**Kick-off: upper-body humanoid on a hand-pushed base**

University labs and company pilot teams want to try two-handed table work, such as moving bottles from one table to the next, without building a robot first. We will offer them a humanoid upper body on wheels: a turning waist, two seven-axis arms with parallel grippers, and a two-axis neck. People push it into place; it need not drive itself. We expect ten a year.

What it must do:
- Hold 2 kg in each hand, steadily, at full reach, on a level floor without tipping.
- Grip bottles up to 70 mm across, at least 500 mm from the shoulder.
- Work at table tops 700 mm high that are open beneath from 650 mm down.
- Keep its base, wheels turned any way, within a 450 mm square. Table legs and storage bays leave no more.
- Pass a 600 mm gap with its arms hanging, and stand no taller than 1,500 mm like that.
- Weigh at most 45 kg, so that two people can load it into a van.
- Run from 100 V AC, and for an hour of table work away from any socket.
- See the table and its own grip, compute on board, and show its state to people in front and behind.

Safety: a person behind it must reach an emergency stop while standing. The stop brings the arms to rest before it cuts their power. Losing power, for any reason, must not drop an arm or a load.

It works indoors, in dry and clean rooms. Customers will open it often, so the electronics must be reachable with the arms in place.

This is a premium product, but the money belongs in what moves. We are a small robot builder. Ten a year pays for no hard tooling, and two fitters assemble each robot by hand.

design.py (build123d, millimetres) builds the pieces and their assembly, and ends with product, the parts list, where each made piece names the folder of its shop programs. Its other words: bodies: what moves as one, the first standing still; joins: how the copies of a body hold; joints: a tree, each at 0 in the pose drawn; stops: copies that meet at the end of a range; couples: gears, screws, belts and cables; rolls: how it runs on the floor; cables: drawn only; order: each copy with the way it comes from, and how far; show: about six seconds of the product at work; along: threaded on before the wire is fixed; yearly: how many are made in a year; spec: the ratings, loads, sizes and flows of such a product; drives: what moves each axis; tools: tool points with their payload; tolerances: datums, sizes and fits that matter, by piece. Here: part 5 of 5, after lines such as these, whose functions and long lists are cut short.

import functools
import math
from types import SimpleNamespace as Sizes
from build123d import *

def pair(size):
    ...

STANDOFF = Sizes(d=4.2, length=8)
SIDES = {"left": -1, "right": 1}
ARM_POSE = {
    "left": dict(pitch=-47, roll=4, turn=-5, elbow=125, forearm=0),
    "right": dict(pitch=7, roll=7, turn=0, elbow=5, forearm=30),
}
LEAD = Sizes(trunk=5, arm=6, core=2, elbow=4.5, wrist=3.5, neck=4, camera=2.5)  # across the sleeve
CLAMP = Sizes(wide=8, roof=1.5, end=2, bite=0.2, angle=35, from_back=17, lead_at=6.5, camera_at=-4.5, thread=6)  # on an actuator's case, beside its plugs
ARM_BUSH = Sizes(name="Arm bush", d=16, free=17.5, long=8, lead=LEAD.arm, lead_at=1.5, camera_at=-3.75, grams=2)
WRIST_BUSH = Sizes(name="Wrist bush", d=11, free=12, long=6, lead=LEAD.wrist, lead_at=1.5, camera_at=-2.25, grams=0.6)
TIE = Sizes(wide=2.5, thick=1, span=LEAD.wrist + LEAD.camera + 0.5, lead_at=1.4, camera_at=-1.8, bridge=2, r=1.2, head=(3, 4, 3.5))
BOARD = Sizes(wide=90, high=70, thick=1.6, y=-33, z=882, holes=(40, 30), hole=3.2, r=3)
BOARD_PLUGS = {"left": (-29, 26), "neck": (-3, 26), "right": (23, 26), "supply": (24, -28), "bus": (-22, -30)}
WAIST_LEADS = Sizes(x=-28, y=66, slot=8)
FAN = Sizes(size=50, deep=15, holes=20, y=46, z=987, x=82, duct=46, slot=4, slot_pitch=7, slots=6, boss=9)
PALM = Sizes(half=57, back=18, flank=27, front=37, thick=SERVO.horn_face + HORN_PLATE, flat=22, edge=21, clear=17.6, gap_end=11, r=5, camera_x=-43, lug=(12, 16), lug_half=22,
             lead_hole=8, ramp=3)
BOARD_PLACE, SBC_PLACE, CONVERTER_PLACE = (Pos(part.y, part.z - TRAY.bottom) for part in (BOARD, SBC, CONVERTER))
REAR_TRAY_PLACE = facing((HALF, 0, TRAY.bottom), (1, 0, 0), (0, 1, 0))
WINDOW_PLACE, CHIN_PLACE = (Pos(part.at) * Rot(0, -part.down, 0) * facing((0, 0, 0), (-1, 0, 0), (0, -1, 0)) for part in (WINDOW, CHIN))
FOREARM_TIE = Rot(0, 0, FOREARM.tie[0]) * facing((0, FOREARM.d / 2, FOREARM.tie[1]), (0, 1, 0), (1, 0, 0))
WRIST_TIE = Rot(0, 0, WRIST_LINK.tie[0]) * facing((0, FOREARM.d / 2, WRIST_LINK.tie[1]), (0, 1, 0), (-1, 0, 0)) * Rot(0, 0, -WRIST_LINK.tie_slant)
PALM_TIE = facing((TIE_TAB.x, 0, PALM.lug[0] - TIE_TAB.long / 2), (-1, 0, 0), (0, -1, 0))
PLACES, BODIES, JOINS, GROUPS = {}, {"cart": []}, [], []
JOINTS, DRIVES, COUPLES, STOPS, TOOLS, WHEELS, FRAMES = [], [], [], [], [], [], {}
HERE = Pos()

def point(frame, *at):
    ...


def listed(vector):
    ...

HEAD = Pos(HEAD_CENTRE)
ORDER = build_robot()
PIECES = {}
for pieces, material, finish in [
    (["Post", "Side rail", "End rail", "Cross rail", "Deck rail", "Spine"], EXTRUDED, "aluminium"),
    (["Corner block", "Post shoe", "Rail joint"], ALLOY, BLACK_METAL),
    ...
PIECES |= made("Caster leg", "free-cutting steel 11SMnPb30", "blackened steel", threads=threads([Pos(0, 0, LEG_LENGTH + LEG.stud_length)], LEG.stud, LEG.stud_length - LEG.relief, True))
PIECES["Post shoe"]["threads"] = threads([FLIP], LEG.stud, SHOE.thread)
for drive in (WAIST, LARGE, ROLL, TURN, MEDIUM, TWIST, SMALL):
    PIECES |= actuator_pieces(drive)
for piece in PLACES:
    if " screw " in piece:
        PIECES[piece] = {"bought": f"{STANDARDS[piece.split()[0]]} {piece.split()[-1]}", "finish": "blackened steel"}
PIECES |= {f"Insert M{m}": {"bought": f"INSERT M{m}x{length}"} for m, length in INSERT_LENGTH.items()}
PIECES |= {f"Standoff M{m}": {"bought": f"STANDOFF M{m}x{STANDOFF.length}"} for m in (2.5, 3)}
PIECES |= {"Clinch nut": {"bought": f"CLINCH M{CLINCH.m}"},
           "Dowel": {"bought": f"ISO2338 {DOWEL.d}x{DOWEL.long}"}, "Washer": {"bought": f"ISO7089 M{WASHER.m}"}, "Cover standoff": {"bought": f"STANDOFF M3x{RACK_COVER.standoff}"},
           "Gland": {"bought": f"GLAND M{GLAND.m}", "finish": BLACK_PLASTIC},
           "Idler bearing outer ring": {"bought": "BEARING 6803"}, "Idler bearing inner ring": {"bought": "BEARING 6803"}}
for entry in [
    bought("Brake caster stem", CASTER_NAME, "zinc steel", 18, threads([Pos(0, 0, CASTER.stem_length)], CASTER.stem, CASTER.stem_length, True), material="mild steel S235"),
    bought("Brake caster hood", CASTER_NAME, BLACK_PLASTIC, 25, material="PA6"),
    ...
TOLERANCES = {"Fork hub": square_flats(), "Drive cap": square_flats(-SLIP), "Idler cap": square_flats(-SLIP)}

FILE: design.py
# ---------------------------------------------------------------- cables
# Rails
#   100 V AC, 9 A: power station -> plug with residual-current breaker -> earthed three-core cord -> gland -> the supply, with its fuse;
#       earth wire to its own screw in the deck.
#   24 V drives, 30 A with every drive at its rating and 59 A with every one at its peak, in two single cores of 6 mm2: supply -> 40 A fuse on
#       its terminal -> gland -> two contactors in series -> shunt regulator, which starts the rail softly and takes the energy of braking ->
#       column and hollow waist -> power board, with a surge clamp and 2000 uF. A fuse stands wherever the cores get thinner:
#           each arm, as far as the arm turn    13 A, 27 A peak     1.5 mm2     15 A on the board
#           elbow and forearm turn              5.8 A, 11 A peak    0.75 mm2    7.5 A in the arm turn's out plug
#           wrist and grip                      2.5 A, 4.4 A peak   0.5 mm2     5 A in the forearm turn's out plug
#           waist and neck                      4 A, 6 A peak       0.5 mm2     5 A on the board
#   24 V logic, 4 A in 0.75 mm2: the first contactor's input -> 5 A fuse -> safety relay and converter.
#       Both rails take 34 A of the supply's 42 A, and at most 63 A of the 84 A that it gives for 5 s.
#   12 V, 8 A: isolated converter -> computers, back display and fans. Its minus meets the 24 V minus at one point, the board's bus header,
#       so no motor current can return through a computer.
#   5 V USB: GPU computers -> head display and four cameras; each wrist camera has a lead of its own. 3.3 V on the power board: bus transceivers.
# Drives: each actuator and servo holds its driver, encoders and, in the arms, its brake's output, and has a socket in and a socket out. Leads
#   with both poles and the CAN FD pair run from one to the next: shoulder pitch, shoulder roll, arm turn, elbow, forearm turn, wrist
#   pitch, wrist yaw, grip; waist, neck pan, neck tilt. Each bus has 120 ohm on the board, and 120 ohm in the grip servo or the tilt's blind plug.
#   Their cores are fine-stranded, with 200 C insulation, and lie loose in a braid; the crimp contacts go through the bores before their housings go on.
#   The leads twist in the hollow shoulder, arm turn and forearm turn; a bush, clamp or tie holds each between a joint and its plug.
# Stop: both buttons lie in both channels of the safety relay. It warns the single-board computer at once, which brings the axes to rest,
#   and opens both contactors 0.5 s later. Without power, from whatever cause, springs set the brakes of all fourteen arm axes, and each grip
#   is held by its worm; the head, which weighs 0.5 kg, only nods. Power comes back only by the reset button, and only if the mirror contacts show
#   that both contactors have opened.
def lead(d, *stretches):
    """A black cable; a stretch is a body, a frame, and points in that frame. It passes each point on the circle through its neighbours."""
    bodies, points = zip(*((body, point(frame, *at)) for body, frame, *places in stretches for at in places))
    legs = [b - a for a, b in zip(points, points[1:])]
    inner = [(a.normalized() * b.length + b.normalized() * a.length).normalized() for a, b in zip(legs, legs[1:])]
    first, last = (leg * (2 * leg.dot(near) / leg.dot(leg)) - near for leg, near in ((legs[0], inner[0]), (legs[-1], inner[-1])))
    return {"d": d, "finish": "black rubber", "through": [[body, listed(at), listed(heading)] for body, at, heading in zip(bodies, points, [first, *inner, last])]}

def on_board(plug, *offsets):
    return "torso", REAR_TRAY_PLACE * BOARD_PLACE * Pos(*BOARD_PLUGS[plug], STANDOFF.length + BOARD.thick), *offsets


def on_cart(*points):
    return "cart", HERE, *points


def on_torso(*points):
    return "torso", HERE, *points


def arm_leads(name):
    arm = FRAMES[name]
    shoulder, fork_, upper, elbow, forearm, wrist, hand = (f"{name} {link}" for link in ("shoulder", "fork", "upper arm", "elbow", "forearm", "wrist", "hand"))

    def on(body, frame, *points):
        """Here y points away from the body. Below the forearm turn the two arms are alike, not mirrored."""
        return body, frame, *((x, y * arm.side, z) for x, y, z in points)

    def bushed(body, place, bush, x, order=1):
        return body, place, *[(x, 0, -bush.long), (x, 0, 0)][::order]

    def clamped(motor, x, d):
        return on(motor.body, motor.clamp, *((x, -y, d / 2 - CLAMP.bite) for y in pair(CLAMP.wide / 2)))

    def tied(body, place, x):
        return body, place, (x, 0, LEAD.wrist / 2)

    if arm.pose.elbow > 90:  # round a bent elbow the leads lie on its case
        to_elbow = [(0, 13.5, 159.5), (5.5, 9, 177.5), (6.5, 6.5, 196.5), (-4.5, 8, 214.5), (-22.5, 10, 227), (-31.5, 12.5, 242.5), (-31.5, 15, 261.5)]
        camera_to_elbow = [(-4, 0.5, 156), (-4.5, -3, 180), (-1.5, -1, 200), (-5.5, -0.5, 218.5), (-23.5, 2, 226), (-31.5, 3.5, 243.5), (-30.5, 4.5, 260.5)]
    else:  # a straight arm keeps that length as a turn inside its tube
        to_elbow = [(12.5, 10, 151), (18, -3, 155.5), (11, -15.5, 159), (-7.5, -16, 165), (-14.5, -1.5, 173), (-8, 9.5, 180.5), (1.5, 12, 190.5), (4, 11.5, 202.5), (-1.5, 13, 214.5)]
        camera_to_elbow = [(-5.5, 1, 151), (-9.5, 10, 160), (-3, 19, 166), (13, 14, 169), (14, -2.5, 174.5), (6, -12, 177), (-8.5, -10, 185), (-7.5, -2, 194.5), (0.5, 0, 206), (0, 1.5, 213.5), (-6.5, 4, 220.5)]
    rise = {"left": [(47.5, 59, 918.5), (60, 45, 938), (62, 34, 958)], "right": [(47, -6, 916.5), (61.5, 13, 937), (62, 27, 958)]}[name]
    return [
        # board to shoulder pitch
        lead(LEAD.arm, on_board(name, (0, 0, 1), (0.5, 2.5, 9.5)), on("torso", HERE, *rise, (55, 34, 985), (54.5, 36.5, 1015), (56, 41, 1036.5), (52.5, 48, 1046.5), (43.5, 57, 1052))),
        # through the hollow shoulder to the roll
        lead(LEAD.arm, on("torso", HERE, (35.5, 54, 1056.5), (40.5, 42, 1051), (40.5, 34.5, 1039), (30, 36, 1020.5), (19.5, 44, 1014.5), (12.5, 55.5, 1012), (12.5, 90, 1013)),
             bushed(shoulder, arm.hub_bush, ARM_BUSH, ARM_BUSH.lead_at),
             on(shoulder, arm.shoulder, (1, -44.5, -2), (0.5, -38, -6), (0.5, -32.5, -12.5), (3, -27, -22), (6.5, -21.5, -28), (12, -13, -31.5), (17, -5, -31))),
        # round the roll actuator and through the hollow arm turn, where its cores leave the braid and turn back to the plug
        lead(LEAD.arm, on(shoulder, arm.shoulder, (17, 4.5, -31)), clamped(arm.roll_motor, CLAMP.lead_at, LEAD.arm),
             on(shoulder, arm.shoulder, (13.5, 31.5, -12), (13.5, 34.5, 8.5), (14.5, 24.5, 23)),
             on(fork_, arm.fork, (13.5, 5, 33), (9, -6, 44), (3, -7.5, 60.5), (0.5, -1, 76.5), (1.5, 1, 87)), on(upper, arm.upper, (0, -2.5, 111.5)), bushed(upper, arm.turn_bush, ARM_BUSH, ARM_BUSH.lead_at)),
        *(lead(LEAD.core, on(upper, arm.turn_bush * Pos(ARM_BUSH.lead_at + LEAD.core * k, 0), (0, 0, -1), (0, 1, 5.5), (0, -1.5, 10.5), (0, -7, 12.5), (0, -12, 10), (0, -14, 4.5))) for k in (-1, 0, 1)),
        # down the upper arm to the elbow
        lead(LEAD.elbow, on(upper, arm.upper, (0, 13.5, 146), *to_elbow), clamped(arm.elbow_motor, CLAMP.lead_at, LEAD.elbow), on(elbow, arm.elbow, (-25, 17, -18.5))),
        # through the forearm root to the forearm turn
        lead(LEAD.elbow, on(elbow, arm.elbow, (-29.5, 17, -10.5), (-31.5, 15, 0), (-33, 10.5, 12), (-36, 5, 26.5), (-43, 5, 38), (-46, 4.5, 49))),
        # through the hollow forearm turn to the wrist pitch
        lead(LEAD.wrist, on(elbow, arm.elbow, (-46.5, -4.5, 49), (-44.5, -5.5, 36), (-35, -3.5, 31), (-25, -0.5, 35.5)), bushed(elbow, arm.wrist_bush, WRIST_BUSH, WRIST_BUSH.lead_at, -1),
             (forearm, arm.forearm, (-0.5, -1, -61), (0, -2, -49), (-1.5, 2.5, -40.5), (-3.5, 8, -37.5), (-6, 18.5, -36.5), (-6.5, 26, -33))),
        # over the end of the pitch axis, where bending asks no slack, to the wrist yaw
        lead(LEAD.wrist, (forearm, arm.forearm, (6.5, 27, -32), (6.5, 29, -25)), tied(forearm, arm.forearm * FOREARM_TIE, TIE.lead_at), (forearm, arm.forearm, (5, 30, -7)),
             (wrist, arm.forearm, (-1, 30.5, 9.5), (-11, 28, 24.5)), tied(wrist, arm.forearm * WRIST_TIE, -TIE.lead_at), (wrist, arm.forearm, (-24, 17.5, 33.5), (-27, 11, 33))),
        # under the hand ring, over the end of the yaw axis and through the camera's lug to the grip
        lead(LEAD.wrist, (wrist, arm.forearm, (-24, -5, 34), (-24, -2, 43), (-26.5, 2, 56)), (hand, arm.hand, (-28, 0.5, 3)),
             tied(hand, arm.hand * PALM_TIE, 0), (hand, arm.hand, (-28.5, -0.5, 14), (-28, -7, 24.5), (-26.5, -18, 28), (-20.5, -29, 28))),
        # GPU computer to wrist camera, beside the drives' leads
        lead(LEAD.camera, on("torso", HERE, (-34, 86, 817), (-35, 96, 824), (-40, 98, 850), (-44, 88, 915), (-44, 52, 955), (-25, 36, 990), (0, 36, 1003), (11, 46, 1005), (15, 60, 1006),
                             (17.5, 90, 1009)),
             bushed(shoulder, arm.hub_bush, ARM_BUSH, ARM_BUSH.camera_at),
             on(shoulder, arm.shoulder, (-3.5, -41, -2), (-3, -31.5, -9), (-1.5, -22, -22), (3, -2.5, -31)), clamped(arm.roll_motor, CLAMP.camera_at, LEAD.camera),
             on(shoulder, arm.shoulder, (3.5, 30, -8), (3, 29.5, 7), (1, 21, 22)),
             on(fork_, arm.fork, (-1, 3, 32), (-3, -10, 46), (-5, -3.5, 63.5), (-3.5, 0.5, 79)), on(upper, arm.upper, (-3.5, 0, 108)), bushed(upper, arm.turn_bush, ARM_BUSH, ARM_BUSH.camera_at),
             on(upper, arm.upper, *camera_to_elbow), clamped(arm.elbow_motor, CLAMP.camera_at, LEAD.camera),
             on(elbow, arm.elbow, (-28, 4, -11), (-29.5, 4, 7), (-22, 2.5, 23), (-18.5, 1, 35)), bushed(elbow, arm.wrist_bush, WRIST_BUSH, WRIST_BUSH.camera_at, -1),
             (forearm, arm.forearm, (2, 1, -59.5), (2.5, -0.5, -53), (1.5, 3, -40.5), (0, 7, -38), (-2, 23, -38.5), (-0.5, 28, -35.5)), tied(forearm, arm.forearm * FOREARM_TIE, TIE.camera_at),
             (forearm, arm.forearm, (1.5, 29.5, -9)), (wrist, arm.forearm, (-3.5, 30.5, 8), (-12.5, 27, 21.5)), tied(wrist, arm.forearm * WRIST_TIE, -TIE.camera_at),
             (wrist, arm.forearm, (-28, 17, 32.5), (-38, 5, 52)), (hand, arm.hand, (-42.5, -0.5, 2), (-43, -0.5, 10), (PALM.camera_x, 0, PALM.lug[1] + 1))),
    ]


CABLES = [
    # mains cord through its gland, and earth wire
    lead(6, on_cart((105, -78, 246), (108, -78, 226), (128, -71, 208), (146, -45, 206), (149, 0, 214), (148, 34, 203), (148.5, 45.5, 178), (148, 46, 160), (147.5, 46, 138), (140, 46, 121),
                    (120, 45, 111), (102, 44, 112), (84, 44, 112))),
    lead(2.5, on_cart((84, 34, 114), (96, 34, 114), (108, 35, 117), (117, 34, 127), (121, 30, 137), (126, 27, 141.5))),
    # plus from the main fuse to the first contactor, on to the second and to the shunt regulator; minus from the supply to the shunt regulator
    lead(LEAD.trunk, on_cart((127, 84, 119), (141.5, 84, 125.5), (148, 84, 140), (148, 84, 160), (148, 84, 185), (146.5, 81, 319.5), (116, 62.5, 376.5), (75, 38.5, 407), (72, 26, 438.5),
                             (88, 21, 455), (108, 21, 455))),
    lead(LEAD.trunk, on_cart((108, 21, 435), (94, 15, 433), (87, -1, 432), (94, -17, 433), (108, -23, 435))),
    lead(LEAD.trunk, on_cart((108, -23, 455), (98.5, -34, 456), (98, -50.5, 457), (113.5, -69, 456), (135, -73, 455))),
    lead(LEAD.trunk, on_cart((84, 106, 114), (104, 108, 113), (125, 111, 114), (142, 112, 124), (148, 112, 140), (148, 112, 160), (148, 108, 190), (146.5, 90.5, 280), (146.5, 84, 330.5), (121.5, 55.5, 379),
                             (96, 0, 400), (94, -50, 415), (112, -70, 432), (135, -73, 435))),
    # both poles from the shunt regulator to the board
    lead(LEAD.trunk, on_cart((135, -57, 452), (110, -56, 448), (60, -42, 450), (28, -16, 480), (3, -1, 520), (3, 3, 580), (3, 4.5, 650), (3, 4.5, 700)),
         on_torso((3, 4.5, 752), (6, 1.5, 773.5), (16, -2, 791.5), (29, -1.5, 809), (36.5, -4.5, 826), (36, -5.5, 843.5), (27.5, -5.5, 855.5))),
    lead(LEAD.trunk, on_cart((135, -57, 435), (105, -55, 436), (55, -40, 443), (22.5, -13.5, 477), (-1.5, 2.5, 520), (-3, 4, 580), (-3, 5, 650), (-3, 5, 700)),
         on_torso((-3, 5, 752), (0, 0.5, 775), (13.5, -7.5, 795.5), (31, -6.5, 809.5), (39, -10, 827.5), (36.5, -12.5, 843.5), (27.5, -12.5, 855.5))),
    # minus of the logic rail, from the shunt regulator to the fuse block
    lead(3, on_cart((135, -65, 430), (116, -60, 420), (104, -20, 414), (104, 25, 416), (118, 48, 428), (137, 51, 435))),
    # first contactor to fuse, fuse to safety relay, fuse to converter
    lead(4, on_cart((111, 23, 455), (112.5, 38.5, 455), (123, 51, 454), (137, 55, 454))),
    lead(3, on_cart((137, 58, 436), (124, 58, 434), (116.5, 62.5, 432), (113, 70, 431))),
    lead(4, on_cart((137, 53, 445), (115, 52, 447), (85, 47, 462), (40, 22, 472), (9, -0.5, 485.5), (-0.5, -6, 540), (0, -5, 650), (0, -5, 700)),
         on_torso((0, -5, 755), (4.5, -6.5, 774), (17, -9, 788), (25.5, -17.5, 797), (28, -24, 809))),
    # safety relay to the lower stop button, to the reset button, and to the coil and mirror contact of each contactor
    lead(4, on_cart((96, 90, 470), (97, 104, 476), (98.5, 110, 490), (100, 110, 515), (102, 110, 560), (102, 110, 607), (107.5, 110, 620), (121, 110, 625))),
    lead(3, on_cart((96, 90, 418), (97, 105, 418), (107, 115, 418), (121, 117, 418))),
    lead(3, on_cart((124, 70, 478), (124, 45, 481), (124, 27, 476), (124, 21, 464))),
    lead(3, on_cart((134, 70, 482), (134, 20, 486), (134, -16, 478), (134, -23, 464))),
    # safety relay up the column to the upper stop button, and to the single-board computer
    lead(4, on_cart((71, 80, 462), (45, 72, 462), (10, 35, 470), (-6, 7, 500), (-7, 0, 560), (-6, -1, 650), (-6, -1, 700)),
         on_torso((-6, -1, 755), (-6, 0, 790), (0, 4, 850), (10, 4, 925), (15, 4, 955), (28, 3, 971), (55, 0, 972), (85, 0, 971), (108, 0, 971))),
    lead(3, on_cart((71, 80, 472), (48, 71, 473), (20, 34, 478), (9.5, 7, 501), (7.5, -1, 560), (6, -2, 650), (6, -2, 700)),
         on_torso((6, -2, 755), (10, -3, 775), (22.5, 5, 787.5), (35.5, 20.5, 799), (36, 36, 818), (32, 39, 834))),
    # board to waist, and waist to neck pan, in loops beside the column
    lead(LEAD.neck, on_board("neck", (0, 0, 1), (0.5, -1.5, 10)),
         on_torso((47.5, -25, 898), (52, 2, 870), (45.5, 16, 830), (31, 15.5, 801), (14, 15.5, 787.5), (-12, 16, 786), (-28, 30, 782), (-30, 56, 768),
                  (WAIST_LEADS.x, WAIST_LEADS.y, 747), (-32, 79.5, 724.5), (-42, 90, 702)),
         on_cart((-50, 83.5, 678), (-46, 60, 668.5), (-32.5, 40.5, 679.5), (-17.5, 30, 699))),
    lead(LEAD.neck, on_cart((17.5, -30, 699), (24, -44, 690), (16, -62, 678), (-12, -74, 674), (-38, -74, 684)),
         on_torso((-38, -72, 712), (WAIST_LEADS.x, -WAIST_LEADS.y, 747), (-31.5, -54, 768), (-32, -24, 778.5), (-17, -9.5, 793), (-4, -9.5, 820), (8, -5, 920), (10, -5, 960),
                  (-1, -19, 999), (-7, -34.5, 1024), (-1, -32.5, 1039.5), (9, -20.5, 1045.5), (15, -5, 1043))),
    # neck pan to neck tilt
    lead(LEAD.neck, on_torso((15, 4.5, 1043), (23.5, 4, 1049), (28, 1, 1062), (28, 0, 1085), (27, -3, 1110), (20, -12, 1150)),
         ("neck", HERE, (0, -12, 1184), (-18, 2, 1182), (-38, 12, 1183), (-55, 12, 1195), (-67, 12, 1199.5))),
    # converter to the three computers
    lead(3, on_torso((26, -38, 809), (25, -32, 796), (18, -20, 791), (-5, -18, 793), (-20, -18, 795), (-32, -24, 801), (-34, -36, 810))),
    lead(3, on_torso((30, -22, 809), (32, -8, 799), (18, 8, 797), (-5, 10, 797), (-20, 14, 797), (-32, 24, 801), (-34, 36, 810))),
    lead(3, on_torso((32, -20, 822), (46, -8, 818), (46, 12, 812), (34, 27, 818), (32, 30, 834))),
    # network between the computers, and bus lines to the board
    lead(3, on_torso((32, 48, 834), (32, 42, 812), (27, 22, 794), (16, 8, 782), (-18, 6, 781), (-36, 24, 788), (-34, 56, 810))),
    lead(3, on_torso((-40, -20, 817), (-52, -12, 817), (-54, 0, 817), (-52, 12, 817), (-40, 20, 817))),
    lead(3, on_board("bus", (0, 0, 1), (1, 0, 12), (16, 6, 24), (50, 16, 22)), on_torso((36, 22, 876), (24, 24, 880))),
    # fans
    *(lead(3, on_torso((24, 52 + 8 * s, 914), (40, 40 + 10 * s, 924), (66, 40 * s + 8, 942), (75, FAN.y * s, 963))) for s in pair(1)),
    lead(4, on_torso((27, -48, 809), (28, -47, 797), (35.5, -46, 785.5), (47, -46.5, 779.5), (66, -58, 768), (84, -84, 760), (82, -102, 774), (75, -102, 796))),
    lead(3, on_torso((28, 66, 834), (30, 62, 818), (38, 40, 800), (40, 5, 790), (29, -21, 788), (33, -36.5, 786), (47, -42, 784.5), (68, -53, 773), (86, -74, 766), (84, -91, 777),
                     (75, -92, 796))),
    # head harness, outside the back to the head display, and its branches to the cameras
    lead(5, on_torso((-34, -60, 810), (-34, -48, 790), (-20, -17, 784), (14, -13, 783), (30, -28, 779), (46, -39, 777), (90, -56, 750), (116, -74, 752),
                     (120, -88, 787), (117, -96, 840), (131, -111, 950), (131, -117, 1030), (116, -110, 1100), (84, -85, 1160)),
         ("neck", HERE, (-8, -22, 1191), (-42, -6, 1196)),
         ("head", HERE, (-75, 0, 1217), (-108, 9, 1226), (-145, 26, 1210), (-172, 42, 1186), (-191, 40, 1168), (-201, 27, 1163))),
    lead(2, ("head", HEAD * WINDOW_PLACE, (-27, -7, -17), (-36, -1, -17), (-32, 11, -22), (-11, 12, -27))),
    lead(2, ("head", HEAD * WINDOW_PLACE, (-20, -18, -17), (-22, -27, -18)), ("head", HEAD * CHIN_PLACE, (-20, 5, -18), (-11, 0, -19))),
    *(cable for name in SIDES for cable in arm_leads(name)),
]


def reach(side, **angles):
    """Joint values of one arm, from the angles of a hanging arm."""
    names = dict(pitch="shoulder pitch", roll="shoulder roll", turn="arm turn", forearm="forearm turn", wrist_pitch="wrist pitch", wrist_yaw="wrist yaw")
    return {f"{side} {names.get(key, key)}": angle - ARM_POSE[side].get(key, 0) for key, angle in angles.items()}


def both(**angles):
    return reach("left", **angles) | reach("right", **angles)


OPEN, ON_BOTTLE = 310, 221
MOVES = [
    (1.3, both(pitch=-12, roll=18, turn=0, elbow=112, forearm=0, wrist_pitch=-10, grip=OPEN) | {"neck pan": 20, "neck tilt": -6}),
    (0.9, both(pitch=30, roll=8, elbow=72, wrist_pitch=-12) | reach("left", turn=8, wrist_yaw=10) | reach("right", turn=-8, wrist_yaw=-10) | {"neck pan": 0}),
    (0.4, both(grip=ON_BOTTLE)),
    (1.5, both(pitch=40, roll=24, elbow=95, wrist_pitch=-42) | reach("left", turn=-22, forearm=-25, wrist_yaw=-22) | reach("right", turn=22, forearm=25, wrist_yaw=22)
     | {"waist": 55, "neck pan": 35, "neck tilt": -28}),
    (0.8, both(pitch=34, roll=8, turn=0, elbow=66, forearm=0, wrist_pitch=-10, wrist_yaw=0) | {"waist": 75, "neck pan": 0, "neck tilt": 0}),
    (0.4, both(grip=OPEN)),
    (1.3, both(pitch=-20, roll=12, elbow=115, wrist_pitch=0, grip=0) | {"waist": 30, "neck pan": -25, "neck tilt": -15}),
]
SHOW = [{"move": move, "seconds": seconds} for seconds, move in MOVES]

product = {
    "name": "Upper-body humanoid on a caster cart",
    "yearly": 10,
    "pieces": PIECES,
    "bodies": BODIES,
    "joins": JOINS,
    "joints": JOINTS,
    "drives": DRIVES,
    "couples": COUPLES,
    "stops": STOPS,
    # Each hand's rated load, which every drive holds steadily at full reach. With both arms so loaded and straight ahead, the centre of
    # mass is 39 mm (17 N m) inside the front wheels if they trail inward, and 67 mm (29 N m) if they are locked trailing outward.
    # The waist at full speed takes 4.5 N m of that. The controller weighs the load by the shoulders' currents and keeps the centre of
    # pressure 30 mm inside the wheels: both shoulder pitches together get 45 N m at most, the waist slows as the arms stretch, and
    # 3 kg in each hand go no further than 490 mm ahead of the column.
    # With the feet down, the 39 mm become 108 mm (47 N m) inside the front feet.
    "tools": TOOLS,
    "rolls": {"along": [0, 1, 0], "wheels": WHEELS},
    "tolerances": TOLERANCES,
    "cables": CABLES,
    "order": ORDER,
    "show": SHOW,
    "spec": {"volts": 100, "grams": 40700},
}
